Laboratory staff who dispense the same 250 µL of watery liquid hundreds of times a shift need a single-channel, fixed-volume hand pipette that works by air displacement. It is held in one hand and worked by the thumb. It must signal clearly when the dose is complete, clear the last drop, and shed the used tip untouched. Staff must be able to correct the dose and strip the parts near the liquid with nothing beyond what comes in the box.

It takes common 1000 µL disposable tips: bore 7.4 mm at the top, taper 0.07 mm on diameter per mm, seated about 9 mm deep, collar 8.4 to 8.8 mm outside. The outside is wiped with 70% ethanol. Volume is 20,000 a year.

The maker is a laboratory-instrument firm with machining, moulding, sheet-metal, printing and assembly shops. Its suppliers cover castings, springs, seals, fasteners, formed wire, extrusions and surface treatment.

| Need | Target or limit |
|---|---|
| Dose | 250 µL; mean error within 2%, repeatability within 1% |
| Dose correction | at least 5% either way |
| Extra air for the last drop | at least 60 µL |
| Total thumb travel for dispensing | 10 mm at most |
| Thumb force | 10 N at most up to the full dose, then a step of at least 10 N; 30 N at most at the end |
| Tip removal | 25 N at most |
| Size without tip | 260 mm long, 75 mm deep, 30 mm wide at most |
| Reach | lowest 60 mm enters a 14 mm bore |
| Mass, with anything supplied for service | 110 g at most |
| Overload without damage | 35 N on the dispensing control, 45 N on the tip release, 50 N up the tip holder |
| Parts near the liquid | steam at 121 °C for 20 minutes |

## Design

**What the brief fixes**

The dose is an area times a stroke, so the 10 mm of thumb travel governs the piston. The hand supplies every force. The worst loads are 35 N on the plunger, 45 N on the ejector and 50 N up the cone when a tip is fitted. Steam reaches only the lower end if that end comes off.

**Dose and feel**

1. **A 7 mm piston over 6.5 mm.** 38.48 mm² × 6.5 mm = 250.1 µL. Another 2 mm gives 77 µL of blow-out, and the total is 8.5 mm. A 6 mm piston needs 8.84 mm for the dose, which leaves 1.16 mm and only 33 µL. A 9 mm piston needs 3.93 mm, so a 0.05 mm stroke error costs 1.3% of the dose instead of 0.8%.

2. **The seal stands still and the piston moves through it.** A seal on the piston would make the moulded bore set the dose. With 0.55° of draft, that bore changes by 0.12 mm over the stroke, or 3.6% in area. With a fixed O-ring the ground piston sets the dose, and the 7.4 mm cylinder only clears it. The 1.5 mm cord sits in a 1.335 mm gap, an 11% squeeze. The groove is 1.65 mm high and the squeezed ring about 1.6 mm, so the ring has little room to shuttle.

3. **Two springs make the step.** The return spring has 0.8 mm wire, a 10.4 mm mean diameter and 16 active coils. Its rate is 70,000 × 0.8⁴ / (8 × 10.4³ × 16) = 0.20 N/mm. Compressed 26 mm, it gives 5.2 N at rest and 6.5 N at the first stop. Seal drag is estimated at 1 N. At the first stop the rod's collar meets a ring preloaded by a 2.16 N/mm spring compressed 6 mm, which adds 13 N. The end force is 6.9 + 17.3 + 1 = 25 N. One stiff spring would give no step.

4. **The upper stop is the adjustment.** The collar rests under a sleeve with an M20 × 0.75 thread. One turn moves the stop 0.75 mm, or 11.5% of the dose. The air cushion stretches under the hanging liquid and takes an estimated 3%. An O-ring squeezed 13% in the handle's well holds the setting. The lower stop could be adjusted instead, but it is buried mid-handle.

**Fitting it into a hand and a tube**

5. **Everything for the dose lies in line; the ejector runs beside it.** Ejecting with a third stage of the plunger would need 1.5 mm to reach the tip and 0.6 mm to free it. That makes 10.6 mm of travel, and the tip's grip would add to the 25 N already there. A separate thumb pad avoids both. The in-line stack is 232 mm long.

6. **An ABS handle, 26.5 mm across.** An aluminium barrel of 26.5 mm outside, 20.4 mm bore and 126 mm length weighs 76 g against 30 g in ABS, which would bring the pipette to about 141 g. A hook carries the pipette on the index finger. With the ejector's 45 N carried at 33 mm from the axis, the section at 21 mm (19.5 × 3.6 mm) sees 45 × 12 / 42 = 13 MPa.

7. **A slender cone in a slender sleeve.** The sleeve is 9.7 mm across at its end and about 11 mm at 60 mm up. The cone's airway narrows to 3.6 mm to limit the air cushion, which is about 1.8 mL from the core sizes. The cone's end is 6.8 mm, so 9 mm up it measures 7.43 mm and wedges in the 7.4 mm tip.

**Ejecting and stripping**

8. **Ejector.** The pusher's rod stands 14.8 mm off the axis, and a shelf guides it midway. Its barb snaps into the sleeve's fork, so the sleeve pulls off for steaming. The bar lands on shoulders after 7 mm.

9. **The lower unit unscrews whole.** Cone, seal support and piston flange are PVDF, the piston is 316 stainless steel and the seal is FKM. Two clawed arms on the support keep piston and return spring together when the cone comes off. ABS would soften in steam, so the handle stays out.

10. **One service key.** Its prongs turn the calibration sleeve from under the button, and its hexagonal eye turns the cone.

**Making 20,000 a year**

- Handle: injection moulded with side slides and two unscrewing cores. The bore above the M22 thread stays under 20.9 mm, so the core can leave through that thread.
- Tip cone: moulded along its axis, so no parting line crosses the nose or seal seat; slides form the thread.
- Ejector sleeve (PP): one tapered core. Pusher (POM): stepped parting, pockets from the hidden side.
- Button (PP): bead stripped off its core. Window (PC): polished mould.
- Stem and stop ring (POM), piston flange (PVDF), key (PA6-GF30): two-plate moulds, gates off the stop faces.
- Calibration sleeve and spring seat (POM), seal support (PVDF): split moulds with end cores or slides.
- Piston: turned, centreless ground, polished. Push rod (304): collar cold headed from 4 mm wire, top knurled.
- Label: die-cut PET card, 1 mm.
- Springs: coiled 304 wire, ends closed.
- Bought: O-rings 7 × 1.5 FKM and 17.5 × 1.5 NBR; silicone grease in small tubes.

**Assembly, from the stops outward**

1. Put blow-out spring and stop ring in the spring seat; screw it up the handle with a pin spanner.
2. Drop in the push rod; screw in the calibration sleeve with its O-ring.
3. Back the rod with an anvil, press on the stem, snap on the button.
4. Slide the label into the window's rails; snap the window in.
5. Press the flange on the piston. Set the return spring on the support and push the piston in until the claws close.
6. Grease piston and seal, fit them in the cone, screw the cone in.
7. Put the ejector spring on the pusher and push both down until the tongues catch; snap on the sleeve.
8. Test for leaks, weigh doses, set the sleeve, pack with the key and the grease.

**Check against the brief**

| Need | Verdict |
|---|---|
| Dose error and repeatability | 250.1 µL displaced, about 243 µL delivered as drawn; raising the sleeve about a quarter turn makes up the air cushion's 3%; accuracy to be tested by weighing |
| Correction | met: 11.5% each way, about 8% upward after the air cushion's share, for 5% asked |
| Extra air | met: 77 µL, for 60 µL asked |
| Thumb travel | met: 8.5 mm; 9.25 mm with the sleeve a full turn up; limit 10 mm |
| Thumb force | worked at 7.5 N, a 13 N step and 25 N; seal drag to be tested |
| Tip removal | about 18 N estimated; to be tested with several tips |
| Size | met: 232 × 66 × 26.5 mm, within 260 × 75 × 30 mm |
| Reach | met: about 11 mm across at 60 mm, in a 14 mm bore |
| Mass | met: 95 g with key, 100 g at most with the grease; limit 110 g |
| Overloads | 45 N: 13 MPa in the hook, where ABS yields near 40 MPa; 35 N / 27 mm² = 1.3 MPa on the spring seat's tube; 50 N / 21.6 mm² = 2.3 MPa at the cone's end; whole load paths to be proof tested |
| Steam | materials chosen for it; repeated cycles to be tested |
| Ethanol wipe | ABS and PC stand brief wiping; stress cracking at the handle's threads and the window's snaps to be tested |
| Hundreds of doses a shift | springs peak at about 430 MPa in shear, low for hard-drawn 304 wire; seal wear to be tested |
| Volume | tooling suits 20,000 a year; not costed |

Trade-offs I accept:

- The long narrow reach costs air volume, so the dose must be set by weighing.
- The calibration sleeve has no upward stop and will screw right out, which is also how the plunger is serviced.
- The ejector pushes the sleeve off-centre, so the sleeve rubs on the cone.
- The handle can only be wiped.
- The piston needs fresh grease and a dose check after steaming. A tube of silicone grease, 5 g at most in all, therefore comes in the box with the key; the model lacks this tube.
- The spring seat needs a pin spanner that the user doesn't get.

design.py (build123d, millimetres) builds the pieces and their assembly, and ends with product, the parts list, where each made piece names the folder of its shop programs. Its other words: bodies: what moves as one, the first standing still; joins: how the copies of a body hold; joints: a tree, each at 0 in the pose drawn; holds_by: the pair that keeps a setting, or hand, or load; stops: copies that meet at the end of a range; followers: pushed along until they touch; springs: their two ends; order: each copy with the way it comes from, and how far; show: about six seconds of the product at work; stands: false if it is held, hung or bolted down; comes_out: pulls right out; beside: lies by the product; limbs: a latch, tab or flap that bends as part of its piece; yearly: how many are made in a year; spec: the ratings, loads, sizes and flows of such a product.

FILE: design.py
"""Fixed-volume air-displacement pipette, 250 µL, upright and at rest. A piece's heights count from its lower end, unless it says otherwise."""
import math

from build123d import *


DRAFT = 0.55  # degrees, on the long faces that a core or a mould half slides along
SLOPE = math.tan(math.radians(DRAFT))
PLAY = 0.2  # on the diameter of moulded guides
SNUG = 0.1  # round the window and at the catches

# Dose: a 7 piston over 6.5 displaces 250 µL
PISTON_D, STROKE, BLOW_OUT = 7, 6.5, 2
EJECT = 7  # travel of the ejector
TRIM = 360  # degrees each way on the calibration sleeve: 11.5% of the dose, of which the air cushion takes about 3%

# Handle: barrel and ejector channel
HANDLE_Z, BARREL_R = 91.5, 13.25
CHANNEL_H, CHANNEL_BACK, CHANNEL_LEAN = 104.5, 18.7, 0.8  # the back leans out toward the top, degrees
FLANK_ANGLE, BACK_R, BACK_EDGE_R, EDGE_R = 21, 50, 2, 0.4
# Handle: top and finger hook, as (x, z) on the middle plane; the hook's root as (radius, z)
HEAD_TOP = [(14.5, 122.1), (6, 124.3), (-4, 126), (-15, 127.5), (-26, 128.9), (-32, 127.8), (-36, 124.8), (-38.3, 121), (-39.5, 116)]
HEAD_H = 132  # the blank that the top is cut from
HOOK_DROOP = [(-38.4, 117), (-36, 121.1), (-32, 124.2), (-27, 125.3)]  # the tip ends in a land of about 1
HOOK_ROOT = [(21, 124.7), (17, 122.6), (14.4, 119.2), (13, 113.5)]
HOOK_ROOT_W, HOOK_TIP_W, HOOK_TIP_R, CROWN = 23, 16, 7, 0.2  # widths on the axis and at the tip
# Handle: bore, from below
MOUTH_D, MOUTH_H = 23.5, 16
CONE_THREAD, CONE_PITCH, CONE_THREAD_H = 22, 1, 12.5  # the bore above is under 20.9, so its core unscrews through this thread's crests
SEAT_THREAD, SEAT_PITCH, SEAT_THREAD_H = 20, CONE_PITCH, 16
WEB_Z, WEB_T, WEB_HOLE = 90, 2.5, 9
TRIM_THREAD, TRIM_PITCH, TRIM_THREAD_H = 20, 0.75, 9
WELL_MOUTH_D, WELL_MOUTH_Z, WELL_LEAD = 20.9, 122, 1  # leads the friction ring in
SEAT_THREAD_Z = WEB_Z - SEAT_THREAD_H
# Handle: rooms of the channel, as (z, x of the front, x of the back, flanks from the axis, their angle)
ROD_X, SHELF_Z, SHELF_T, SHOULDER_Z = 14.8, 48.5, 2, 78.5
BAR_ROOM = (SHOULDER_Z, 11.85, 18.55, 11.25, FLANK_ANGLE)  # its core leaves a drafted flat up the barrel, behind the bar
SPRING_ROOM = (SHELF_Z + SHELF_T, 12.15, 17.45, 5.2, 0)  # narrower than the bar, which lands on the shoulders beside it
LATCH_ROOM = (SHELF_Z, 12.6, 16.95, 11.3, FLANK_ANGLE)
ROOM_R, ROD_HOLE_D, LATCH_GAP_W, LATCH_GAP_LEAD = 0.8, 3.9, 9, 1.2

# Window and label
WINDOW_Z, WINDOW_L, WINDOW_W, WINDOW_FLOOR = 44.2, 26, 10.6, 11.25
OPENING_L, OPENING_W = 24, 6.2
RAIL_T, RAIL_H, RAIL_SLOT_L, RAIL_SLOT_H, RAIL_BARB, RAIL_BARB_L = 1.1, 3, 20, 1.1, 0.55, 4
LABEL_T, LABEL_CORNER_R = 1, 0.5  # a printed card
LABEL_L, LABEL_W = RAIL_SLOT_L - 2 * SNUG, OPENING_W - 2 * SNUG  # between the rails' posts

# Tip cone 1000 (for 100 to 1000 µL tips): 6.8 across its end, widening 0.07 a mm for 13
NOSE_D, NOSE_TAPER, NOSE_L, NOSE_EDGE = 6.8, 0.07, 13, 0.3
# Tip cone above the nose
SHAFT_H, HEX_Z, HEX_AF = 70, 84, 10.8  # with its draft it widens to 11.2 at the rim
AIRWAY_D, WAIST_Z, CYLINDER_D, CYLINDER_Z = 3.6, 38, 7.4, 95  # as narrow as its cores allow, for a small air cushion
RIM_D, RIM_T, CUP_D, CUP_H = 23.1, 2.5, 18, 8
SEAL_CORD, SEAL_SQUEEZE = 1.5, 0.11  # O-ring of 60 Shore A in a film of silicone grease: it grips the piston with 6 N and drags about 1 N
GLAND_D = PISTON_D + 2 * SEAL_CORD * (1 - SEAL_SQUEEZE)
GLAND_OUT_D, GLAND_H, GROOVE_H, GLAND_LEAD = 13.5, 3, 1.65, 0.7  # the squeezed ring is 1.6 high, so it can't shuttle

# Ejector sleeve: its bore passes under the 8.4 collar of a tip 1000 and ends 1.5 above it
SLEEVE_Z, SLEEVE_END_D, SLEEVE_BORE = 10.5, 9.7, 8
FLARE_Z, FLARE_D, FLARE_TOP_Z, FLARE_TOP_D, SLEEVE_WALL = 57, 11.2, 85, 20.4, 1.2
FLARE_BLEND_R = 30
FORK_H, FORK_W, FORK_END, FORK_ROOT, FORK_HEEL, SLEEVE_TOP_WALL = 7.5, 4.5, 16.6, 10.45, 4.5, 2.1
CHEEK_T, CHEEK_END, CHEEK_H = 1, 12.8, 6
SLEEVE_GAP = 0.5  # under the cone's rim, so that the fork can be pushed past the barb

# Ejector pusher
PAD_Z, PAD_FRONT, PAD_END, PAD_W, PAD_END_W, PAD_WALL = 116.7, 10.7, 27, 18, 13, 1.3
PAD_SIDE = [(10, 0), (27.5, 0.3), (27.5, 3.3), (17, 5.4, 40), (10, 5.6)]  # (x, z, blend)
PAD_END_R, PAD_EDGE_R = 5.5, 0.9
BAR_FRONT, BAR_BACK, BAR_FLANK, BAR_WALL = 12.05, 18.35, 11.05, 1.7
PAD_POCKET, PAD_POCKET_DEPTH, BAR_POCKET_W, BAR_POCKET_FLOOR_W = (11, 2.2), 11, 10, 7
PUSHER_ROD_D, NECK_D, LATCH_D, LATCH_TIP_D, LATCH_L, LATCH_PLAY = 3.6, 2, 2.7, 0.6, 2.5, 0.3
TONGUE_X, TONGUE_Y, TONGUE_W, TONGUE_T, TONGUE_ROOT_T = 14.4, 5, 3, 1.3, 2.1  # y of their outer faces
TONGUE_HOOK, TONGUE_LEAD = 0.75, 3

# Button and stem
TOP_Z, BUTTON_D, BUTTON_H, BUTTON_EDGE_R, BUTTON_WALL = 232, 19, 7.5, 2.5, 1.5
FACETS, FACET_TURN, BUTTON_FOOT_R = 10, 11, 0.9
STEM_D = 11
STEM_L, STEM_WALL, STEM_HUB_D, STEM_HUB_H, STEM_GRIP = 28, 1.7, 8, 4, 7
STEM_HEAD_D, STEM_HEAD_H, BEAD, BEAD_RISE = 15.8, 4.5, 0.35, 0.4  # both flanks of the bead slope, so it strips off its core

# Push rod, stops and calibration
ROD_D, ROD_EDGE, COLLAR_D, COLLAR_T, PRESS = 4, 0.3, 7.2, 2, 0.08
TRIM_H, TRIM_WALL, TRIM_HOLE = 24, 2, 4.5  # the hole passes the rod's knurl
NOTCH_R, NOTCH_W, NOTCH_H = 7, 3.4, 2
FRICTION_Z, FRICTION_BORE, FRICTION_CORD, FRICTION_D, FRICTION_W = 19, 17.5, 1.5, 17.7, 2.1  # O-ring and its groove
RING_D, RING_T, RING_HUB_D, RING_HUB_H, RING_SKIRT = 15, 2, 10, 2, 6
POCKET_D, POCKET_H = 12.9, 1.5  # centres the blow-out spring, in the ring and in the seat
SEAT_H, SEAT_D, SEAT_BORE, SEAT_FLOOR, SEAT_TUBE_D = 18, 18.6, 15.6, 2, 7.6  # body and nose pass inside the crests of M20 x 1
SEAT_MALE_Z, SEAT_MALE_H = 8.5, 8
KEY_HOLE_D, KEY_HOLE_X = 2, 5.3

# Service key, supplied with the pipette: its jaw slides in under the button, and its eye slips up the cone onto the hexagon
KEY_L, KEY_W, KEY_T, KEY_HEAD_D, KEY_JAW, KEY_JAW_L = 50, 14, 2.5, 20, 11.3, 5.5
KEY_EYE_X, KEY_EYE_AF, KEY_EYE_R = KEY_L - KEY_HEAD_D / 2, 11.2, 0.5
PRONG_W, PRONG_T, PRONG_H = 3, 2.4, 4.8

# Piston, its flange and the seal support
PISTON_L, PISTON_LEAD, PISTON_NOSE = 31.5, 1, 0.4
SPIGOT_D, SPIGOT_L, SPIGOT_LEAD = 4.5, 4, 0.5
FLANGE_D, FLANGE_T, FLANGE_DISH, FLANGE_LAND, HUB_D, HUB_H = 11.6, 3.5, 2, 0.5, 9.2, 4
SUPPORT_D, SUPPORT_T = 17.6, 1.5
ARM_X, ARM_T, ARM_W = (FLANGE_D + PLAY) / 2, 1.5, 4  # the arms guide the flange, and pass 1 inside the window's rails
CLAW_X, CLAW_H, CLAW_RAKE, CLAW_GAP = 4.5, 3.5, 20, 1.5  # rake in degrees; the gap leaves room for the trim

# Springs
RETURN_SPRING = dict(wire=0.8, outer=11.2, active_coils=16, free_length=54, fitted_length=28)  # 5.2 N at rest
BLOW_OUT_SPRING = dict(wire=1.1, outer=12.5, active_coils=4, free_length=20, fitted_length=SEAT_H - SEAT_FLOOR - RING_T)
EJECTOR_SPRING = dict(wire=0.5, outer=4.9, active_coils=30, free_length=45.5, fitted_length=35)

# Where the pieces stand above the cone's end
RIM_Z = HANDLE_Z + MOUTH_H
GLAND_Z = RIM_Z + GLAND_H
GROOVE_Z = GLAND_Z - GLAND_LEAD - GROOVE_H
SEAL_Z = GROOVE_Z + GROOVE_H / 2
RETURN_Z = GLAND_Z + SUPPORT_T
FLANGE_Z = RETURN_Z + RETURN_SPRING["fitted_length"] - HUB_H
PISTON_Z = FLANGE_Z - PISTON_L
ROD_Z = FLANGE_Z + HUB_H + FLANGE_T - FLANGE_DISH
CLAW_Z = FLANGE_Z + HUB_H + FLANGE_T + CLAW_GAP - GLAND_Z  # on the support
FIRST_STOP_Z = HANDLE_Z + WEB_Z
SEAT_Z = FIRST_STOP_Z - SEAT_H
BLOW_OUT_Z = SEAT_Z + SEAT_FLOOR
RING_Z = FIRST_STOP_Z - RING_T - RING_HUB_H
SEAT_TUBE_H = RING_Z - BLOW_OUT - SEAT_Z  # on the seat; its end is the second stop
TRIM_Z = FIRST_STOP_Z + STROKE + COLLAR_T
TRIM_TRAVEL = TRIM_PITCH * TRIM / 360
TRIM_SKIRT = TRIM_Z - TRIM_TRAVEL - FIRST_STOP_Z - WEB_T  # it lands on the web at the smallest dose
STEM_Z = TOP_Z - BUTTON_WALL - STEM_L
ROD_L = STEM_Z + STEM_GRIP - ROD_Z
COLLAR_Z = TRIM_Z - COLLAR_T - ROD_Z  # on the rod
SLEEVE_L = RIM_Z - RIM_T - SLEEVE_GAP - SLEEVE_Z
PUSHER_Z = SLEEVE_Z + SLEEVE_L - FORK_H - LATCH_L
EJECTOR_SPRING_Z = HANDLE_Z + SHELF_Z + SHELF_T
BAR_Z = HANDLE_Z + SHOULDER_Z + EJECT
WINDOW_PLANE = Plane((0, -WINDOW_FLOOR, WINDOW_Z), x_dir=(0, 0, 1), z_dir=(0, -1, 0))  # on the handle
FOOT = (Align.CENTER, Align.CENTER, Align.MIN)


def half_section(*points, plane=Plane.XZ):
    """A section on an upright plane through (across, z) points; a third number rounds that corner."""
    with BuildSketch(plane) as section:
        Polygon(*[point[:2] for point in points], align=None)
        for x, z, radius in (point for point in points if len(point) == 3):
            fillet(section.vertices().sort_by_distance((x, z, 0))[0], radius)
    return section.sketch


def wedge(z, front, back, flank, slant=FLANK_ANGLE, corner_r=ROOM_R):
    """A section between two slanted flanks, which lie `flank` from the handle's axis."""
    angle = math.radians(slant)
    near, far = ((flank - x * math.sin(angle)) / math.cos(angle) for x in (front, back))
    with BuildSketch(Plane.XY.offset(z)) as section:
        Polygon((front, -near), (back, -far), (back, far), (front, near), align=None)
        fillet(section.vertices(), corner_r)
    return section.sketch


def channel_room(room, end):
    """A cored room of the channel, which opens with draft from its floor to the height `end`."""
    z, front, back, flank, slant = room
    grow = abs(end - z) * SLOPE
    with BuildPart() as part:
        loft([wedge(*room), wedge(end, front - grow, back + grow, flank + grow, slant, ROOM_R + grow)], ruled=True)
    return part.part


def bore_radius(z):
    """The handle's bore between its two lower threads."""
    return SEAT_THREAD / 2 + (SEAT_THREAD_Z - z) * SLOPE


def lower_bore():
    """Mouth, thread for the tip cone, and thread for the spring seat under the web."""
    step = MOUTH_H + CONE_THREAD_H
    with BuildPart() as bore:
        revolve(half_section(
            (0, 0), (MOUTH_D / 2 + MOUTH_H * SLOPE, 0), (MOUTH_D / 2, MOUTH_H), (CONE_THREAD / 2, MOUTH_H), (CONE_THREAD / 2, step),
            (bore_radius(step), step), (SEAT_THREAD / 2, SEAT_THREAD_Z), (SEAT_THREAD / 2, WEB_Z, 0.4), (0, WEB_Z)), Axis.Z)
    return bore.part


def upper_bore():
    """Hole in the web, thread for the calibration sleeve, and the well that the sleeve's head closes."""
    r, floor, well, lead = TRIM_THREAD / 2, WEB_Z + WEB_T, WEB_Z + WEB_T + TRIM_THREAD_H, WELL_MOUTH_Z - WELL_LEAD
    with BuildPart() as bore:
        revolve(half_section(
            (0, WEB_Z), (WEB_HOLE / 2, WEB_Z), (WEB_HOLE / 2 + WEB_T * SLOPE, floor), (r, floor, 0.4), (r, well), (r + (lead - well) * SLOPE, lead),
            (WELL_MOUTH_D / 2, WELL_MOUTH_Z), (WELL_MOUTH_D / 2 + (HEAD_H - WELL_MOUTH_Z) * SLOPE, HEAD_H), (0, HEAD_H)), Axis.Z)
    return bore.part


def shelf_holes():
    """A hole for the pusher's rod, and a slot for each of its tongues to snap through."""
    slot = TONGUE_T + TONGUE_HOOK + SNUG
    with BuildPart() as holes:
        with BuildSketch(Plane.XY.offset(SHELF_Z)):
            with Locations((ROD_X, 0)):
                Circle(ROD_HOLE_D / 2)
            with Locations(*[(TONGUE_X, side * (TONGUE_Y + SNUG - slot / 2)) for side in (1, -1)]):
                Rectangle(TONGUE_W + 2 * PLAY, slot)
        extrude(amount=SHELF_T)
    return holes.part


def latch_gap():
    """Opens the mouth into the channel; its flared sides steer the sleeve's cheeks, and so its fork onto the barb."""
    top, foot = LATCH_GAP_W / 2, LATCH_GAP_W / 2 + MOUTH_H * SLOPE
    side = [(foot + LATCH_GAP_LEAD, 0), (foot, 1.5 * LATCH_GAP_LEAD), (top, MOUTH_H)]
    with BuildPart() as gap:
        outline = side + [(-y, z) for y, z in reversed(side)]
        extrude(half_section(*outline, plane=Plane.YZ.offset(MOUTH_D / 2)), 2, both=True)
    return gap.part


def hook_section(y):
    """What lies above the hook's underside at y: the root flares round the barrel, the droop is crowned."""
    crown = CROWN * (2 * y / HOOK_ROOT_W) ** 2
    line = [(x - crown, z + crown) for x, z in HOOK_DROOP] + [(-math.sqrt(r * r - y * y), z) for r, z in HOOK_ROOT]
    with BuildSketch(Plane.XZ.offset(y)) as section:
        with BuildLine():
            Spline(*line)
            Polyline(line[-1], (0, line[-1][1]), (0, 135), (-42, 135), (-42, line[0][1]), line[0])
        make_face()
    return section.sketch


def roof_section(y):
    """What lies above the crowned top of barrel and hook at y."""
    crown = CROWN * (2 * y / HOOK_ROOT_W) ** 2
    line = [(x + crown, z - crown) for x, z in HEAD_TOP]
    with BuildSketch(Plane.XZ.offset(y)) as section:
        with BuildLine():
            Spline(*line)
            Polyline(line[-1], (-45, line[-1][1]), (-45, 140), (line[0][0], 140), line[0])
        make_face()
    return section.sketch


def finger_hook():
    tip_x, tip_z = HOOK_DROOP[0]
    with BuildPart() as hook:
        loft([hook_section(y) for y in (-12, 0, 12)])
        with BuildSketch():
            Polygon((-1, HOOK_ROOT_W / 2), (-41, HOOK_TIP_W / 2), (-41, -HOOK_TIP_W / 2), (-1, -HOOK_ROOT_W / 2), align=None)
        extrude(amount=HEAD_H, mode=Mode.INTERSECT)
        # Round the tip's corners
        with BuildSketch(Plane((tip_x, 0, tip_z + CROWN), x_dir=(0, 1, 0), z_dir=(1, 0, -0.4))):
            Rectangle(30, 2 * HOOK_TIP_R)
            RectangleRounded(HOOK_TIP_W + 2, 40, HOOK_TIP_R, align=(Align.CENTER, Align.MIN), mode=Mode.SUBTRACT)
        extrude(amount=5, both=True, mode=Mode.SUBTRACT)
    return hook.part


def make_handle():
    angle = math.radians(FLANK_ANGLE)
    tangent = (BARREL_R * math.sin(angle), BARREL_R * math.cos(angle))
    with BuildPart() as handle:
        # Barrel and channel: a teardrop, cut off by the leaning, crowned back
        with BuildSketch():
            with BuildLine():
                arc = ThreePointArc(tangent, (-BARREL_R, 0), (tangent[0], -tangent[1]))
                Polyline(arc @ 1, (BARREL_R / math.sin(angle), 0), arc @ 0)
            make_face()
        extrude(amount=CHANNEL_H)
        with Locations(Pos(CHANNEL_BACK - BACK_R, 0, 0) * Rot(0, CHANNEL_LEAN, 90)):
            Cylinder(BACK_R, 3 * CHANNEL_H, mode=Mode.INTERSECT)
        fillet([e for e in handle.edges() if e.length > CHANNEL_H - 1 and e.center().X > BARREL_R], BACK_EDGE_R)
        fillet(handle.edges().group_by(Axis.Z)[0], EDGE_R)
        fillet(handle.edges().group_by(Axis.Z)[-1], 2 * EDGE_R)
        with Locations((0, 0, CHANNEL_H - 2)):
            Cylinder(BARREL_R, HEAD_H - CHANNEL_H + 2, align=FOOT)
        # Finger hook and sloping top
        add(finger_hook())
        loft([roof_section(y) for y in (-14, 0, 14)], mode=Mode.SUBTRACT)
        # Bores from both ends, and the channel's rooms with a shelf for the spring
        add([lower_bore(), upper_bore()], mode=Mode.SUBTRACT)
        add([channel_room(BAR_ROOM, HEAD_H), channel_room(SPRING_ROOM, SHOULDER_Z), shelf_holes()], mode=Mode.SUBTRACT)
        add([channel_room(LATCH_ROOM, 0), latch_gap()], mode=Mode.SUBTRACT)
        # Soften the edges that the hand meets: round the top, and under the hook's flanks
        roof = handle.faces().filter_by(GeomType.BSPLINE).filter_by(lambda f: f.center().Z > CHANNEL_H).sort_by(SortBy.AREA)[-1]
        fillet(roof.outer_wire().edges(), EDGE_R)
        under = handle.edges().filter_by(lambda e: e.length > 30 and e.center().X < -BARREL_R and abs(e.center().Y) > HOOK_TIP_W / 2)
        fillet(under.sort_by(Axis.Z)[:2], EDGE_R)
        # Window: recess and opening
        with BuildSketch(WINDOW_PLANE):
            Rectangle(WINDOW_L, WINDOW_W)
        extrude(amount=3, taper=-DRAFT, mode=Mode.SUBTRACT)
        with BuildSketch(WINDOW_PLANE):
            Rectangle(OPENING_L, OPENING_W)
        extrude(amount=-3, taper=DRAFT, mode=Mode.SUBTRACT)
    return handle.part


def make_window():
    """The pane lies on z = 0, its length along x."""
    end, side = OPENING_L / 2 - SNUG, OPENING_W / 2 - SNUG
    with BuildPart() as window:
        with BuildSketch():
            Rectangle(WINDOW_L - 2 * SNUG, WINDOW_W - 2 * SNUG)
        extrude(amount=BARREL_R - WINDOW_FLOOR + 1, taper=DRAFT)
        with Locations((0, 0, -WINDOW_FLOOR)):
            Cylinder(BARREL_R, 2 * WINDOW_L, rotation=(0, 90, 0), mode=Mode.INTERSECT)
        # Along each side a rail springs its barb out behind the handle's wall; the label lies in the rails' slots
        root, tip = [(y, math.sqrt(bore_radius(WINDOW_Z) ** 2 - y * y) - WINDOW_FLOOR - SNUG) for y in (side, side + RAIL_BARB)]
        with BuildSketch(Plane.XZ.offset(-side)):
            Trapezoid(2 * end, RAIL_H, 80, rotation=180, align=(Align.CENTER, Align.MIN))
            Rectangle(RAIL_SLOT_L, RAIL_SLOT_H, align=(Align.CENTER, Align.MAX), mode=Mode.SUBTRACT)
        rail = extrude(amount=RAIL_T)
        barb = extrude(half_section(root, tip, (side, -RAIL_H), plane=Plane.YZ), RAIL_BARB_L / 2, both=True)
        mirror([rail, barb], Plane.XZ)
    return window.part


def make_label():
    with BuildPart() as label:
        with BuildSketch():
            RectangleRounded(LABEL_L, LABEL_W, LABEL_CORNER_R)
        extrude(amount=LABEL_T)
    return label.part


def make_tip_cone():
    nose_r = (NOSE_D + NOSE_L * NOSE_TAPER) / 2
    rim, top = RIM_Z - RIM_T, RIM_Z + CUP_H
    with BuildPart() as cone:
        # Nose, shaft, rim, threaded cup and gland
        revolve(half_section(
            (0, 0), (NOSE_D / 2, 0), (nose_r, NOSE_L), (nose_r + (SHAFT_H - NOSE_L) * SLOPE, SHAFT_H),
            (HEX_AF / 2 - 0.3, HEX_Z), (HEX_AF / 2 - 0.3, rim), (RIM_D / 2, rim), (RIM_D / 2, RIM_Z), (CONE_THREAD / 2, RIM_Z),
            (CONE_THREAD / 2, top - 0.6), (CONE_THREAD / 2 - 0.6, top), (CUP_D / 2 + CUP_H * SLOPE, top), (CUP_D / 2, RIM_Z, 0.6),
            (GLAND_OUT_D / 2 + 0.1, RIM_Z, 0.6), (GLAND_OUT_D / 2, GLAND_Z), (0, GLAND_Z)), Axis.Z)
        fillet(cone.edges().group_by(Axis.Z)[0], NOSE_EDGE)
        # Hexagon for the spanner
        with BuildSketch(Plane.XY.offset(HEX_Z)):
            RegularPolygon(HEX_AF / 2, 6, major_radius=False)
        extrude(amount=rim - HEX_Z, taper=-DRAFT)
        # Airway, cylinder and seal recess with its lead-in; two cores meet at the waist
        revolve(half_section(
            (0, 0), (AIRWAY_D / 2 + WAIST_Z * SLOPE, 0), (AIRWAY_D / 2, WAIST_Z), (AIRWAY_D / 2 + (HEX_Z - WAIST_Z) * SLOPE, HEX_Z),
            (CYLINDER_D / 2, CYLINDER_Z), (CYLINDER_D / 2 + (GROOVE_Z - CYLINDER_Z) * SLOPE, GROOVE_Z), (GLAND_D / 2, GROOVE_Z),
            (GLAND_D / 2, GLAND_Z - GLAND_LEAD), (GLAND_D / 2 + GLAND_LEAD / 3, GLAND_Z), (0, GLAND_Z)), Axis.Z, mode=Mode.SUBTRACT)
    return cone.part


def make_ejector_sleeve():
    rise = (SLEEVE_L - FLARE_TOP_Z) * SLOPE
    top_r, slot, under = FLARE_TOP_D / 2, NECK_D + SNUG, SLEEVE_L - FORK_H
    low_r, high_r = SLEEVE_BORE / 2 + FLARE_Z * SLOPE, top_r - SLEEVE_TOP_WALL
    high_z = FLARE_Z + (FLARE_TOP_Z - FLARE_Z) * (high_r - low_r) / (top_r - SLEEVE_WALL - low_r)
    with BuildPart() as sleeve:
        # Fork that latches on the pusher's neck, with a heel under its root; the barb spreads each arm 0.3
        with BuildSketch(Plane.XY.offset(SLEEVE_L)):
            Rectangle(FORK_END, FORK_W, align=(Align.MIN, Align.CENTER))
        extrude(amount=-FORK_H - FORK_HEEL, taper=DRAFT)
        side = half_section(
            (0, SLEEVE_L), (FORK_END, SLEEVE_L), (FORK_END, under), (ROD_X - LATCH_D / 2, under, 1),
            (top_r - 1, under - FORK_HEEL), (0, under - FORK_HEEL))
        extrude(side, FORK_W, both=True, mode=Mode.INTERSECT)
        with BuildSketch(Plane.XY.offset(under - FORK_HEEL)):
            with Locations((FORK_ROOT + 5, 0)):
                SlotOverall(10, slot - 2 * FORK_HEEL * SLOPE)
        extrude(amount=FORK_H + FORK_HEEL, taper=-DRAFT, mode=Mode.SUBTRACT)
        # Two cheeks key it in the handle's gap before the barb meets the fork
        with BuildSketch(Plane.XY.offset(SLEEVE_L)):
            with GridLocations(0, LATCH_GAP_W - 2 * PLAY - CHEEK_T, 1, 2):
                Rectangle(CHEEK_END, CHEEK_T, align=(Align.MIN, Align.CENTER))
        extrude(amount=-CHEEK_H, taper=DRAFT)
        # Tube and flare
        revolve(half_section(
            (0, 0), (SLEEVE_END_D / 2, 0, EDGE_R), (FLARE_D / 2, FLARE_Z, FLARE_BLEND_R), (top_r, FLARE_TOP_Z),
            (top_r + rise, SLEEVE_L), (0, SLEEVE_L)), Axis.Z)
        # The bore stops flaring early, which leaves a thick rim to carry the fork
        revolve(half_section(
            (0, 0), (SLEEVE_BORE / 2, 0), (low_r, FLARE_Z), (high_r, high_z),
            (high_r + (SLEEVE_L - high_z) * SLOPE, SLEEVE_L), (0, SLEEVE_L)), Axis.Z, mode=Mode.SUBTRACT)
    return sleeve.part


def thumb_pad():
    """The pad stands on z = 0; its horns follow the barrel."""
    with BuildPart() as pad:
        with BuildSketch() as plan:
            Polygon((PAD_FRONT, -PAD_W / 2), (PAD_END, -PAD_END_W / 2), (PAD_END, PAD_END_W / 2), (PAD_FRONT, PAD_W / 2), align=None)
            fillet(plan.vertices().group_by(Axis.X)[-1], PAD_END_R)
        extrude(amount=8)
        extrude(half_section(*PAD_SIDE), PAD_W, both=True, mode=Mode.INTERSECT)
        sides = pad.faces().filter_by(lambda f: abs(f.normal_at().Z) < 0.01 and f.center().X > PAD_FRONT + 1)
        fillet(sides.edges().filter_by(lambda e: abs(e.tangent_at().Z) < 0.5), PAD_EDGE_R)
        with BuildSketch():
            Circle(BARREL_R + 1.5 * PLAY)
            Rectangle(2 * BAR_FRONT, 30, mode=Mode.INTERSECT)
        extrude(amount=8, both=True, mode=Mode.SUBTRACT)
    return pad.part


def make_ejector_pusher():
    """Drawn about the handle's axis, which its pad follows."""
    shoulder, bar, pad = LATCH_L + FORK_H + LATCH_PLAY, BAR_Z - PUSHER_Z, HANDLE_Z + PAD_Z - PUSHER_Z
    neck, barb, rod, ramp_top = NECK_D / 2, LATCH_D / 2, PUSHER_ROD_D / 2, LATCH_L + SNUG / 2
    hook, inner = HANDLE_Z + SHELF_Z - PUSHER_Z, TONGUE_Y - TONGUE_T
    with BuildPart() as pusher:
        # Pointed barb, neck and rod; the barb's 45 degree back lets a firm pull take the sleeve off
        outline = [(0, 0), (LATCH_TIP_D / 2, 0), (barb, ramp_top - (barb - neck)), (neck, ramp_top), (neck, shoulder), (rod, shoulder), (rod, bar), (0, bar)]
        revolve(half_section(*[(ROD_X + r, z) for r, z in outline]), Axis((ROD_X, 0, 0), (0, 0, 1)))
        extrude(wedge(bar, BAR_FRONT, BAR_BACK, BAR_FLANK), pad - bar + 1)
        with Locations((0, 0, pad)):
            add(thumb_pad())
        # Two tongues hook under the handle's shelf: the upper stop, which keeps pusher and spring in when the sleeve is off
        tongue = half_section(
            (TONGUE_Y - TONGUE_ROOT_T, bar), (inner, hook), (inner, hook - TONGUE_LEAD), (inner + TONGUE_T / 2, hook - TONGUE_LEAD),
            (TONGUE_Y + TONGUE_HOOK, hook - 0.6), (TONGUE_Y + TONGUE_HOOK, hook), (TONGUE_Y, hook), (TONGUE_Y, bar), plane=Plane.YZ.offset(TONGUE_X))
        mirror(extrude(tongue, TONGUE_W / 2, both=True), Plane.XZ)
        # Pockets from the hidden side keep the walls even
        face = Plane.YZ.offset(BAR_FRONT)
        pocket = (pad - bar - 2 * BAR_WALL) / 2
        for start in (bar + BAR_WALL, pad - pocket):
            with BuildSketch(face):
                with Locations((0, start + pocket / 2)):
                    Rectangle(BAR_POCKET_W, pocket)
            with BuildSketch(face.offset(BAR_BACK - BAR_FRONT - BAR_WALL)):
                with Locations((0, start + pocket / 2)):
                    Rectangle(BAR_POCKET_FLOOR_W, pocket - 0.2)
            loft(mode=Mode.SUBTRACT)
        with BuildSketch(face):
            with Locations((0, pad + PAD_WALL + PAD_POCKET[1] / 2)):
                Rectangle(*PAD_POCKET)
        extrude(amount=PAD_POCKET_DEPTH, taper=2.5, mode=Mode.SUBTRACT)
    return pusher.part


def make_button():
    bore, catch = STEM_HEAD_D / 2, BUTTON_H - BUTTON_WALL - STEM_HEAD_H
    with BuildPart() as button:
        Cylinder(BUTTON_D / 2, BUTTON_H, align=FOOT)
        fillet(button.edges().group_by(Axis.Z)[-1], BUTTON_EDGE_R)
        fillet(button.edges().group_by(Axis.Z)[0], BUTTON_FOOT_R)
        with BuildSketch():
            RegularPolygon(BUTTON_D / 2 + 0.1, FACETS, rotation=FACET_TURN)
        extrude(amount=BUTTON_H, taper=DRAFT, mode=Mode.INTERSECT)
        # Hollow with a snap bead
        revolve(half_section(
            (0, 0), (bore, 0), (bore - BEAD, catch - 0.3), (bore - BEAD, catch), (bore, catch + BEAD_RISE),
            (bore - STEM_HEAD_H * SLOPE, catch + STEM_HEAD_H, 0.5), (0, catch + STEM_HEAD_H)), Axis.Z, mode=Mode.SUBTRACT)
    return button.part


def make_stem():
    neck, head, r = STEM_L - STEM_HEAD_H, STEM_HEAD_D / 2, STEM_D / 2
    low_r, floor = r - (neck - STEM_GRIP) * SLOPE, STEM_GRIP + STEM_WALL
    with BuildPart() as stem:
        revolve(half_section(
            (0, 0), (STEM_HUB_D / 2 - 0.05, 0), (STEM_HUB_D / 2, STEM_HUB_H), (low_r, STEM_GRIP), (r, neck, 0.5), (head - BEAD, neck),
            (head, neck + BEAD_RISE), (head - STEM_HEAD_H * SLOPE, STEM_L, 0.6), (head - STEM_WALL + 0.1, STEM_L), (head - STEM_WALL, neck + STEM_WALL, 0.6),
            (r - STEM_WALL, neck + STEM_WALL), (low_r - STEM_WALL, floor, 0.8), (0, floor)), Axis.Z)
        Cylinder((ROD_D - PRESS) / 2, STEM_GRIP, align=FOOT, mode=Mode.SUBTRACT)
    return stem.part


def make_push_rod():
    """Its top is knurled for the stem; the knurl is drawn as a plain press fit"""
    with BuildPart() as rod:
        Cylinder(ROD_D / 2, ROD_L, align=FOOT)
        chamfer(rod.edges().filter_by(GeomType.CIRCLE), ROD_EDGE)
        with Locations((0, 0, COLLAR_Z)):
            Cylinder(COLLAR_D / 2, COLLAR_T, align=FOOT)
        fillet([e for e in rod.edges().filter_by(GeomType.CIRCLE) if e.radius > ROD_D / 2 + 0.1], ROD_EDGE)
    return rod.part


def make_calibration_sleeve():
    """The upper stop lies on z = 0. A threaded skirt hangs below it; the tube above guides the stem, and its head closes the well."""
    r, bore, tube = TRIM_THREAD / 2, STEM_D / 2, STEM_D / 2 + TRIM_WALL
    low, high = FRICTION_Z - FRICTION_W / 2, FRICTION_Z + FRICTION_W / 2
    with BuildPart() as sleeve:
        revolve(half_section(
            (TRIM_HOLE / 2, 0), (r - TRIM_WALL - TRIM_SKIRT * SLOPE, 0, 0.6), (r - TRIM_WALL, -TRIM_SKIRT), (r - 0.5, -TRIM_SKIRT), (r, 0.5 - TRIM_SKIRT),
            (r, TRIM_WALL), (tube, TRIM_WALL + 0.5, 0.8), (tube, low - TRIM_WALL, 0.8), (r, low - TRIM_WALL / 2), (r, low),
            (FRICTION_D / 2, low, 0.3), (FRICTION_D / 2, high, 0.3), (r, high), (r, TRIM_H),
            (bore + (TRIM_H - TRIM_WALL) * SLOPE, TRIM_H), (bore, TRIM_WALL, 0.8), (TRIM_HOLE / 2, TRIM_WALL)), Axis.Z)
        # Four notches take the service key's prongs
        with BuildSketch(Plane.XY.offset(TRIM_H)):
            with PolarLocations(NOTCH_R, 4, 45):
                Rectangle(r, NOTCH_W, align=(Align.MIN, Align.CENTER))
        extrude(amount=-NOTCH_H, mode=Mode.SUBTRACT)
    return sleeve.part


def make_stop_ring():
    """Its hub's end lies on z = 0. The skirt is in the seat's bore even on the free spring, and pilots the ring while the seat is screwed in."""
    hole, r, top, skirt = ROD_D / 2 + PLAY, RING_D / 2, RING_HUB_H + RING_T, RING_HUB_H - RING_SKIRT
    with BuildPart() as ring:
        revolve(half_section(
            (hole, 0), (RING_HUB_D / 2 - 0.2, 0), (RING_HUB_D / 2, RING_HUB_H), (POCKET_D / 2, RING_HUB_H), (POCKET_D / 2 + RING_SKIRT * SLOPE, skirt),
            (r - RING_SKIRT * SLOPE, skirt, 0.4), (r, RING_HUB_H), (r, top), (hole, top)), Axis.Z)
    return ring.part


def make_spring_seat():
    r, body, hole, nose = SEAT_THREAD / 2, SEAT_D / 2, (ROD_D + PLAY) / 2, SEAT_MALE_Z + SEAT_MALE_H
    with BuildPart() as seat:
        revolve(half_section(
            (hole + SEAT_TUBE_H * SLOPE, 0), (body, 0), (body, SEAT_MALE_Z), (r, SEAT_MALE_Z), (r, nose), (body, nose + r - body), (body, SEAT_H),
            (SEAT_BORE / 2 + 0.3, SEAT_H), (SEAT_BORE / 2, SEAT_H - 0.8), (SEAT_BORE / 2 - (SEAT_H - SEAT_FLOOR) * SLOPE, SEAT_FLOOR + 2 * POCKET_H),
            (POCKET_D / 2, SEAT_FLOOR + POCKET_H), (POCKET_D / 2, SEAT_FLOOR),
            (SEAT_TUBE_D / 2, SEAT_FLOOR, 0.4), (SEAT_TUBE_D / 2 - SEAT_TUBE_H * SLOPE, SEAT_TUBE_H), (hole, SEAT_TUBE_H)), Axis.Z)
        # Two holes for a pin spanner
        with PolarLocations(KEY_HOLE_X, 2):
            Cylinder(KEY_HOLE_D / 2, SEAT_FLOOR, align=FOOT, mode=Mode.SUBTRACT)
    return seat.part


def make_piston():
    """Its spigot is knurled for the flange; the knurl is drawn as a plain press fit"""
    r, spigot, top = PISTON_D / 2, SPIGOT_D / 2, PISTON_L + SPIGOT_L
    with BuildPart() as piston:
        revolve(half_section(
            (0, 0), (r - PISTON_NOSE, 0), (r, PISTON_LEAD), (r, PISTON_L), (spigot, PISTON_L),
            (spigot, top - SPIGOT_LEAD), (spigot - SPIGOT_LEAD / 2, top), (0, top)), Axis.Z)
    return piston.part


def make_piston_flange():
    """The push rod finds the floor of its dish and bears there, against the spring; the spigot's fit carries only the seal's drag."""
    hole, r, top = (SPIGOT_D - PRESS) / 2, FLANGE_D / 2, HUB_H + FLANGE_T
    with BuildPart() as flange:
        revolve(half_section(
            (hole, 0), (HUB_D / 2 - 0.2, 0), (HUB_D / 2, HUB_H), (r, HUB_H), (r - FLANGE_T * SLOPE, top), (r - FLANGE_LAND, top),
            (ROD_D / 2, top - FLANGE_DISH), (0, top - FLANGE_DISH), (0, SPIGOT_L + PLAY), (hole, SPIGOT_L + PLAY)), Axis.Z)
    return flange.part


def make_seal_support():
    """The disc lies on z = 0, on the gland's rim; its spigot closes the O-ring's groove without loading the ring."""
    hole, top, spigot = (PISTON_D + PLAY) / 2, SUPPORT_T + HUB_H, (GLAND_D - PLAY) / 2
    rake, outside = math.tan(math.radians(CLAW_RAKE)), ARM_X + ARM_T
    touch = math.sqrt((FLANGE_D / 2 - FLANGE_LAND) ** 2 - (ARM_W / 2) ** 2)  # where a claw's edges meet the dish's rim
    tip, root = [(x, CLAW_Z + (x - touch) * rake) for x in (CLAW_X, ARM_X)]
    with BuildPart() as support:
        # Two arms keep piston and spring together when the cone is off; raked claws reach into the flange's dish, so the spring draws them shut
        arm = half_section(
            (ARM_X, 0), (outside, 0), (outside, CLAW_Z + 1), (ARM_X + ARM_T / 2, CLAW_Z + CLAW_H), (ARM_X, CLAW_Z + CLAW_H), (CLAW_X, CLAW_Z + 0.5), tip, root)
        mirror(extrude(arm, ARM_W / 2, both=True), Plane.YZ)
        Cylinder(outside, CLAW_Z + CLAW_H, align=FOOT, mode=Mode.INTERSECT)
        revolve(half_section(
            (hole, -GLAND_LEAD), (spigot, -GLAND_LEAD), (spigot, 0), (SUPPORT_D / 2, 0), (SUPPORT_D / 2, SUPPORT_T),
            (HUB_D / 2, SUPPORT_T), (HUB_D / 2, top), (hole + 0.4, top), (hole + top * SLOPE, top - 0.8)), Axis.Z)
    return support.part


def make_service_key():
    """It lies on its back, with the jaw's centre on the origin and its prongs up."""
    with BuildPart() as key:
        with BuildSketch() as plate:
            with Locations((0, 0), (KEY_EYE_X, 0)):
                Circle(KEY_HEAD_D / 2)
            Rectangle(KEY_EYE_X, KEY_W, align=(Align.MIN, Align.CENTER))
            fillet(plate.vertices().filter_by_position(Axis.X, 0, KEY_EYE_X), KEY_W)
            SlotCenterPoint((-KEY_JAW_L, 0), (0, 0), KEY_JAW, mode=Mode.SUBTRACT)
            split(bisect_by=Plane.YZ.offset(-KEY_JAW_L))
        extrude(amount=KEY_T)
        # A closed eye for the cone's hexagon; a flat faces the shank, so the weld line misses the corners
        with BuildSketch(Pos(KEY_EYE_X, 0)) as eye:
            RegularPolygon(KEY_EYE_AF / 2, 6, major_radius=False, rotation=30)
            fillet(eye.vertices(), KEY_EYE_R)
        extrude(amount=KEY_T, mode=Mode.SUBTRACT)
        with BuildSketch(Plane.XY.offset(KEY_T)):
            with PolarLocations(NOTCH_R + PLAY, 2, 90):
                Rectangle(PRONG_T, PRONG_W, align=(Align.MIN, Align.CENTER))
        extrude(amount=PRONG_H, taper=DRAFT)
    return key.part


def coil(wire, outer, fitted_length, **_):
    with BuildPart() as spring:
        with BuildSketch():
            Circle(outer / 2)
            Circle(outer / 2 - wire, mode=Mode.SUBTRACT)
        extrude(amount=fitted_length)
    return spring.part


def make_return_spring():
    return coil(**RETURN_SPRING)


def make_blow_out_spring():
    return coil(**BLOW_OUT_SPRING)


def make_ejector_spring():
    return coil(**EJECTOR_SPRING)


def o_ring(bore, cord):
    with BuildPart() as ring:
        Torus((bore + cord) / 2, cord / 2)
    return ring.part


def make_piston_seal():
    return o_ring(PISTON_D, SEAL_CORD)


def make_friction_ring():
    return o_ring(FRICTION_BORE, FRICTION_CORD)

if __name__ == "__main__":
    window_place = Pos(0, 0, HANDLE_Z) * WINDOW_PLANE.location
    assembly = Compound(children=[
        Pos(0, 0, HANDLE_Z) * make_handle(),  # Handle-1
        window_place * make_window(),  # Window-1
        window_place * Pos(0, 0, -LABEL_T) * make_label(),  # Volume label-1
        Pos(0, 0, TOP_Z - BUTTON_H) * make_button(),  # Button-1
        Pos(0, 0, STEM_Z) * make_stem(),  # Stem-1
        Pos(0, 0, ROD_Z) * make_push_rod(),  # Push rod-1
        Pos(0, 0, TRIM_Z) * make_calibration_sleeve(),  # Calibration sleeve-1
        Pos(0, 0, TRIM_Z + FRICTION_Z) * make_friction_ring(),  # Friction ring-1
        Pos(0, 0, RING_Z) * make_stop_ring(),  # Stop ring-1
        Pos(0, 0, BLOW_OUT_Z) * make_blow_out_spring(),  # Blow-out spring-1
        Pos(0, 0, SEAT_Z) * make_spring_seat(),  # Spring seat-1
        Pos(0, 0, PISTON_Z) * make_piston(),  # Piston-1
        Pos(0, 0, FLANGE_Z) * make_piston_flange(),  # Piston flange-1
        Pos(0, 0, RETURN_Z) * make_return_spring(),  # Return spring-1
        Pos(0, 0, GLAND_Z) * make_seal_support(),  # Seal support-1
        Pos(0, 0, SEAL_Z) * make_piston_seal(),  # Piston seal-1
        Pos(0, 0, 0) * make_tip_cone(),  # Tip cone-1
        Pos(0, 0, PUSHER_Z) * make_ejector_pusher(),  # Ejector pusher-1
        Pos(ROD_X, 0, EJECTOR_SPRING_Z) * make_ejector_spring(),  # Ejector spring-1
        Pos(0, 0, SLEEVE_Z) * make_ejector_sleeve(),  # Ejector sleeve-1
        Pos(PAD_END + KEY_HEAD_D, (KEY_JAW_L - KEY_L) / 2, 0) * Rot(0, 0, 90) * make_service_key(),  # Service key-1
    ])


def thread(male, d, pitch, start, length):
    return {"male": male, "d": d, "pitch": pitch, "from": [0, 0, start], "to": [0, 0, start + length]}


UP, DOWN = [0, 0, 1], [0, 0, -1]
FULL_STROKE = STROKE + BLOW_OUT
WELL_TURNS = math.ceil((WELL_MOUTH_Z - WEB_Z - WEB_T) / TRIM_PITCH)
THUMB_ON_BUTTON, THUMB_ON_PAD = [0, 0, TOP_Z], [18, 0, HANDLE_Z + PAD_Z + 5.2]
SEAL_DRAG = [["Piston seal-1", "Piston-1"], "silicone grease"]

product = {
    "name": "Fixed-volume pipette 250 µL",
    "yearly": 20000,
    "pieces": {
        "Handle": {"folder": "handle", "material": "ABS", "finish": "#f2600f plastic", "threads": [
            thread(False, CONE_THREAD, CONE_PITCH, MOUTH_H, CONE_THREAD_H),
            thread(False, SEAT_THREAD, SEAT_PITCH, SEAT_THREAD_Z, SEAT_THREAD_H),
            thread(False, TRIM_THREAD, TRIM_PITCH, WEB_Z + WEB_T, TRIM_THREAD_H)]},
        "Window": {"folder": "window", "material": "PC", "finish": "clear"},
        "Volume label": {"folder": "label", "material": "PET", "finish": "#8a5a4e plastic"},
        "Button": {"folder": "button", "material": "PP", "finish": "#ff5f2a plastic"},
        "Stem": {"folder": "stem", "material": "acetal (POM)", "finish": "white plastic"},
        "Push rod": {"folder": "push_rod", "material": "stainless steel 304", "finish": "stainless steel"},
        "Calibration sleeve": {"folder": "calibration_sleeve", "material": "acetal (POM)", "finish": "white plastic",
                               "threads": [thread(True, TRIM_THREAD, TRIM_PITCH, -TRIM_SKIRT, TRIM_SKIRT + TRIM_WALL)]},
        "Friction ring": {"bought": f"ORING {FRICTION_BORE}x{FRICTION_CORD}", "material": "rubber NBR"},
        "Stop ring": {"folder": "stop_ring", "material": "acetal (POM)", "finish": "white plastic"},
        "Blow-out spring": {"folder": "blow_out_spring", "material": "stainless steel 304", "finish": "stainless steel"},
        "Spring seat": {"folder": "spring_seat", "material": "acetal (POM)", "finish": "white plastic",
                        "threads": [thread(True, SEAT_THREAD, SEAT_PITCH, SEAT_MALE_Z, SEAT_MALE_H)]},
        "Piston": {"folder": "piston", "material": "stainless steel 316", "finish": "stainless steel"},
        "Piston flange": {"folder": "piston_flange", "material": "PVDF", "finish": "black plastic"},
        "Return spring": {"folder": "return_spring", "material": "stainless steel 304", "finish": "stainless steel"},
        "Seal support": {"folder": "seal_support", "material": "PVDF", "finish": "black plastic"},
        "Piston seal": {"bought": f"ORING {PISTON_D}x{SEAL_CORD}", "material": "rubber FKM"},
        "Tip cone": {"folder": "tip_cone", "material": "PVDF", "finish": "black plastic",
                     "threads": [thread(True, CONE_THREAD, CONE_PITCH, RIM_Z, CUP_H)]},
        "Ejector pusher": {"folder": "ejector_pusher", "material": "acetal (POM)", "finish": "white plastic"},
        "Ejector spring": {"folder": "ejector_spring", "material": "stainless steel 304", "finish": "stainless steel"},
        "Ejector sleeve": {"folder": "ejector_sleeve", "material": "PP", "finish": "white plastic"},
        "Service key": {"folder": "service_key", "material": "PA6-GF30", "finish": "white plastic"},
    },
    "bodies": {
        "frame": ["Handle-1"],
        "calibrator": ["Calibration sleeve-1", "Friction ring-1"],
        "plunger": ["Push rod-1", "Stem-1", "Button-1"],
        "piston": ["Piston-1", "Piston flange-1"],
        "first stop": ["Stop ring-1"],
        "ejector": ["Ejector pusher-1", "Ejector sleeve-1"],  # the pusher goes 0.3 before its shoulder drives the sleeve
    },
    "joins": [
        ["Window-1", "Handle-1", "snap"],
        ["Stem-1", "Push rod-1", "press"], ["Button-1", "Stem-1", "snap"],
        ["Piston flange-1", "Piston-1", "press"], ["Ejector sleeve-1", "Ejector pusher-1", "snap"],
        ["Ejector pusher-1", "Handle-1", "snap"],  # its tongues catch under the shelf, and it slides on "eject"
    ],
    "joints": [
        # Turned down, the sleeve lands on the web; turned up past its working range, it leaves its thread and then the well, with the plunger
        {"name": "calibrate", "type": "screw", "on": "frame", "moves": "calibrator", "at": [0, 0, TRIM_Z], "axis": DOWN,
         "pitch": TRIM_PITCH, "range": [-360 * WELL_TURNS, TRIM], "comes_out": True, "holds_by": ["Friction ring-1", "Handle-1"]},
        # The thumb holds the plunger down and the return spring lifts it, through the piston. It rises and sinks with the sleeve but needn't
        # turn with it; its travel is given as drawn, and changes by the trim
        {"name": "plunge", "type": "slide", "on": "calibrator", "moves": "plunger", "at": [0, 0, TRIM_Z], "axis": DOWN,
         "range": [0, FULL_STROKE], "holds_by": "hand"},
        {"name": "displace", "type": "slide", "on": "frame", "moves": "piston", "at": [0, 0, SEAL_Z], "axis": DOWN,
         "range": [-CLAW_GAP, FULL_STROKE]},
        {"name": "blow out", "type": "slide", "on": "frame", "moves": "first stop", "at": [0, 0, FIRST_STOP_Z], "axis": DOWN, "range": [0, BLOW_OUT]},
        {"name": "eject", "type": "slide", "on": "frame", "moves": "ejector", "at": [ROD_X, 0, BAR_Z], "axis": DOWN, "range": [0, EJECT]},
    ],
    "stops": [
        {"joint": "calibrate", "at": TRIM, "between": ["Calibration sleeve-1", "Handle-1"]},
        {"joint": "plunge", "at": 0, "between": ["Push rod-1", "Calibration sleeve-1"]},
        {"joint": "blow out", "at": 0, "between": ["Stop ring-1", "Handle-1"]},
        {"joint": "blow out", "at": BLOW_OUT, "between": ["Stop ring-1", "Spring seat-1"]},
        {"joint": "eject", "at": 0, "between": ["Ejector pusher-1", "Handle-1"]},
        {"joint": "eject", "at": EJECT, "between": ["Ejector pusher-1", "Handle-1"]},
    ],
    # The claws end the piston's travel upward; their arms are spread only to put it in or take it out
    "limbs": [{"name": f"claw {n}", "of": "Seal support-1", "at": [side * (ARM_X + ARM_T / 2), 0, RETURN_Z + HUB_H], "axis": [0, side, 0], "range": [0, 3],
               "box": [[x, -ARM_W, SUPPORT_T + HUB_H], [x + SUPPORT_D / 2, ARM_W, CLAW_Z + CLAW_H]]}
              for n, side, x in ((1, 1, CLAW_X), (2, -1, -CLAW_X - SUPPORT_D / 2))],
    "followers": [
        {"joint": "displace", "between": ["Piston flange-1", "Push rod-1"], "toward": -1},
        {"joint": "blow out", "between": ["Stop ring-1", "Push rod-1"], "toward": -1},
    ],
    "springs": [
        {"copy": "Return spring-1", "from": ["frame", [0, 0, RETURN_Z]], "to": ["piston", [0, 0, FLANGE_Z + HUB_H]]},
        {"copy": "Blow-out spring-1", "from": ["frame", [0, 0, BLOW_OUT_Z]], "to": ["first stop", [0, 0, RING_Z + RING_HUB_H]]},
        {"copy": "Ejector spring-1", "from": ["frame", [ROD_X, 0, EJECTOR_SPRING_Z]], "to": ["ejector", [ROD_X, 0, BAR_Z]]},
    ],
    "order": [
        {"put": ["Handle-1"]},
        {"group": "blow-out unit", "steps": [
            {"put": ["Spring seat-1"]},
            {"put": ["Blow-out spring-1"], "from": UP, "travel": 20},
            {"put": ["Stop ring-1"], "from": UP, "travel": 10}]},
        {"put": ["@blow-out unit"], "from": DOWN, "travel": 95},
        {"put": ["Push rod-1"], "from": UP, "travel": 75},
        {"group": "calibrator", "steps": [
            {"put": ["Calibration sleeve-1"]},
            {"put": ["Friction ring-1"], "from": UP, "travel": 10}]},
        {"put": ["@calibrator"], "from": UP, "travel": 35},
        {"put": ["Stem-1"], "from": UP, "travel": 25},  # an anvil in the open handle backs the rod meanwhile
        {"put": ["Button-1"], "from": UP, "travel": 10},
        {"group": "window", "steps": [
            {"put": ["Window-1"]},
            {"put": ["Volume label-1"], "from": [1, 0, 0], "travel": 10}]},
        {"put": ["@window"], "from": [0, -1, 0], "travel": 8},
        {"group": "piston", "steps": [
            {"put": ["Piston-1"]},
            {"put": ["Piston flange-1"], "from": UP, "travel": 8}]},
        {"group": "cartridge", "steps": [
            {"put": ["Seal support-1"]},
            {"put": ["Return spring-1"], "from": UP, "travel": 40},
            {"put": ["@piston"], "from": UP, "travel": 48}]},
        {"group": "lower unit", "steps": [
            {"put": ["Tip cone-1"]},
            {"put": ["Piston seal-1"], "from": UP, "travel": 10},
            {"put": ["@cartridge"], "from": UP, "travel": 15}]},  # ring and piston are greased; the ring's grip keeps the cartridge on the cone
        {"put": ["@lower unit"], "from": DOWN, "travel": 65},
        {"group": "pusher", "steps": [
            {"put": ["Ejector pusher-1"]},
            {"put": ["Ejector spring-1"], "from": DOWN, "travel": 85}]},
        {"put": ["@pusher"], "from": UP, "travel": 125},
        {"put": ["Ejector sleeve-1"], "from": DOWN, "travel": 110},
        {"put": ["Service key-1"], "from": UP, "travel": 10},
    ],
    "show": [
        {"move": {"plunge": STROKE}, "seconds": 0.9}, {"move": {"plunge": 0}, "seconds": 1.3},
        {"move": {"plunge": STROKE}, "seconds": 0.9}, {"move": {"plunge": FULL_STROKE}, "seconds": 0.6}, {"move": {"plunge": 0}, "seconds": 0.9},
        {"move": {"eject": EJECT}, "seconds": 0.7}, {"move": {"eject": 0}, "seconds": 0.7},
    ],
    "stands": False,
    "beside": ["Service key-1"],
    "spec": {
        "size": [66, 26.5, TOP_Z], "grams": 95,
        "mates": [["Tip cone-1", "tip cone 1000"]],
        # Only the tip holds liquid: vapour or a splash reaches these, and only the lower unit and the sleeve are autoclaved
        "wetted": ["Tip cone-1", "Piston-1", "Piston seal-1"], "meets": ["water", "ethanol", "autoclave"], "range_c": [4, 121],
        "work": [{"drive": "plunge", "by": "finger", "out": "displace", "travel": FULL_STROKE},
                 {"drive": "eject", "by": "finger", "out": "eject", "travel": EJECT, "newtons": 15}],
        "flows": [{"of": "air", "bar": 0.05, "in": [0, 0, 1], "out": [0, 0, PISTON_Z - FULL_STROKE - 1], "bore": 3.5}],
        "loads": [{"joint": "plunge", "newtons": 35}, {"joint": "eject", "newtons": 45},
                  {"on": "Tip cone-1", "newtons": 50, "way": UP, "at": [0, 0, 0]}],
        "acts": [
            {"act": "tip on", "mate": "tip 1000", "from": 0, "to": 9, "grip": "Handle-1", "at": [0, -BARREL_R, 170], "by": ["taper"],
             "curve": [[0, 0], [8.4, 0.5], [9, 18]], "source": "usual values"},
            {"act": "plunger first stop", "joint": "plunge", "from": 0, "to": STROKE, "grip": "Button-1", "at": THUMB_ON_BUTTON, "hold": "Handle-1",
             "by": ["Return spring-1", *SEAL_DRAG], "curve": [[0, 6.1], [STROKE, 7.4]], "source": "worked"},
            {"act": "release to fill", "joint": "plunge", "from": STROKE, "to": 0, "grip": "Button-1", "at": THUMB_ON_BUTTON, "hold": "Handle-1",
             "by": ["Return spring-1", *SEAL_DRAG], "curve": [[STROKE, -5.2], [0, -3.9]], "source": "worked"},
            {"act": "plunger blow-out", "joint": "plunge", "from": STROKE - 0.5, "to": FULL_STROKE, "grip": "Button-1", "at": THUMB_ON_BUTTON, "hold": "Handle-1",
             "by": ["Return spring-1", "Blow-out spring-1", *SEAL_DRAG],
             "curve": [[STROKE - 0.5, 7.3], [STROKE, 7.4], [STROKE + 0.05, 20.5], [FULL_STROKE, 25.1]], "source": "worked"},
            {"act": "tip eject", "joint": "eject", "from": 0, "to": EJECT, "grip": "Ejector pusher-1", "at": THUMB_ON_PAD, "hold": "Handle-1",
             "by": ["Ejector spring-1", "grip of the tip on the cone"], "curve": [[0, 2.2], [1.8, 2.6], [1.9, 18], [2.4, 2.8], [EJECT, 3.7]],
             "source": "spring worked, peak from usual values"},
        ],
    },
}
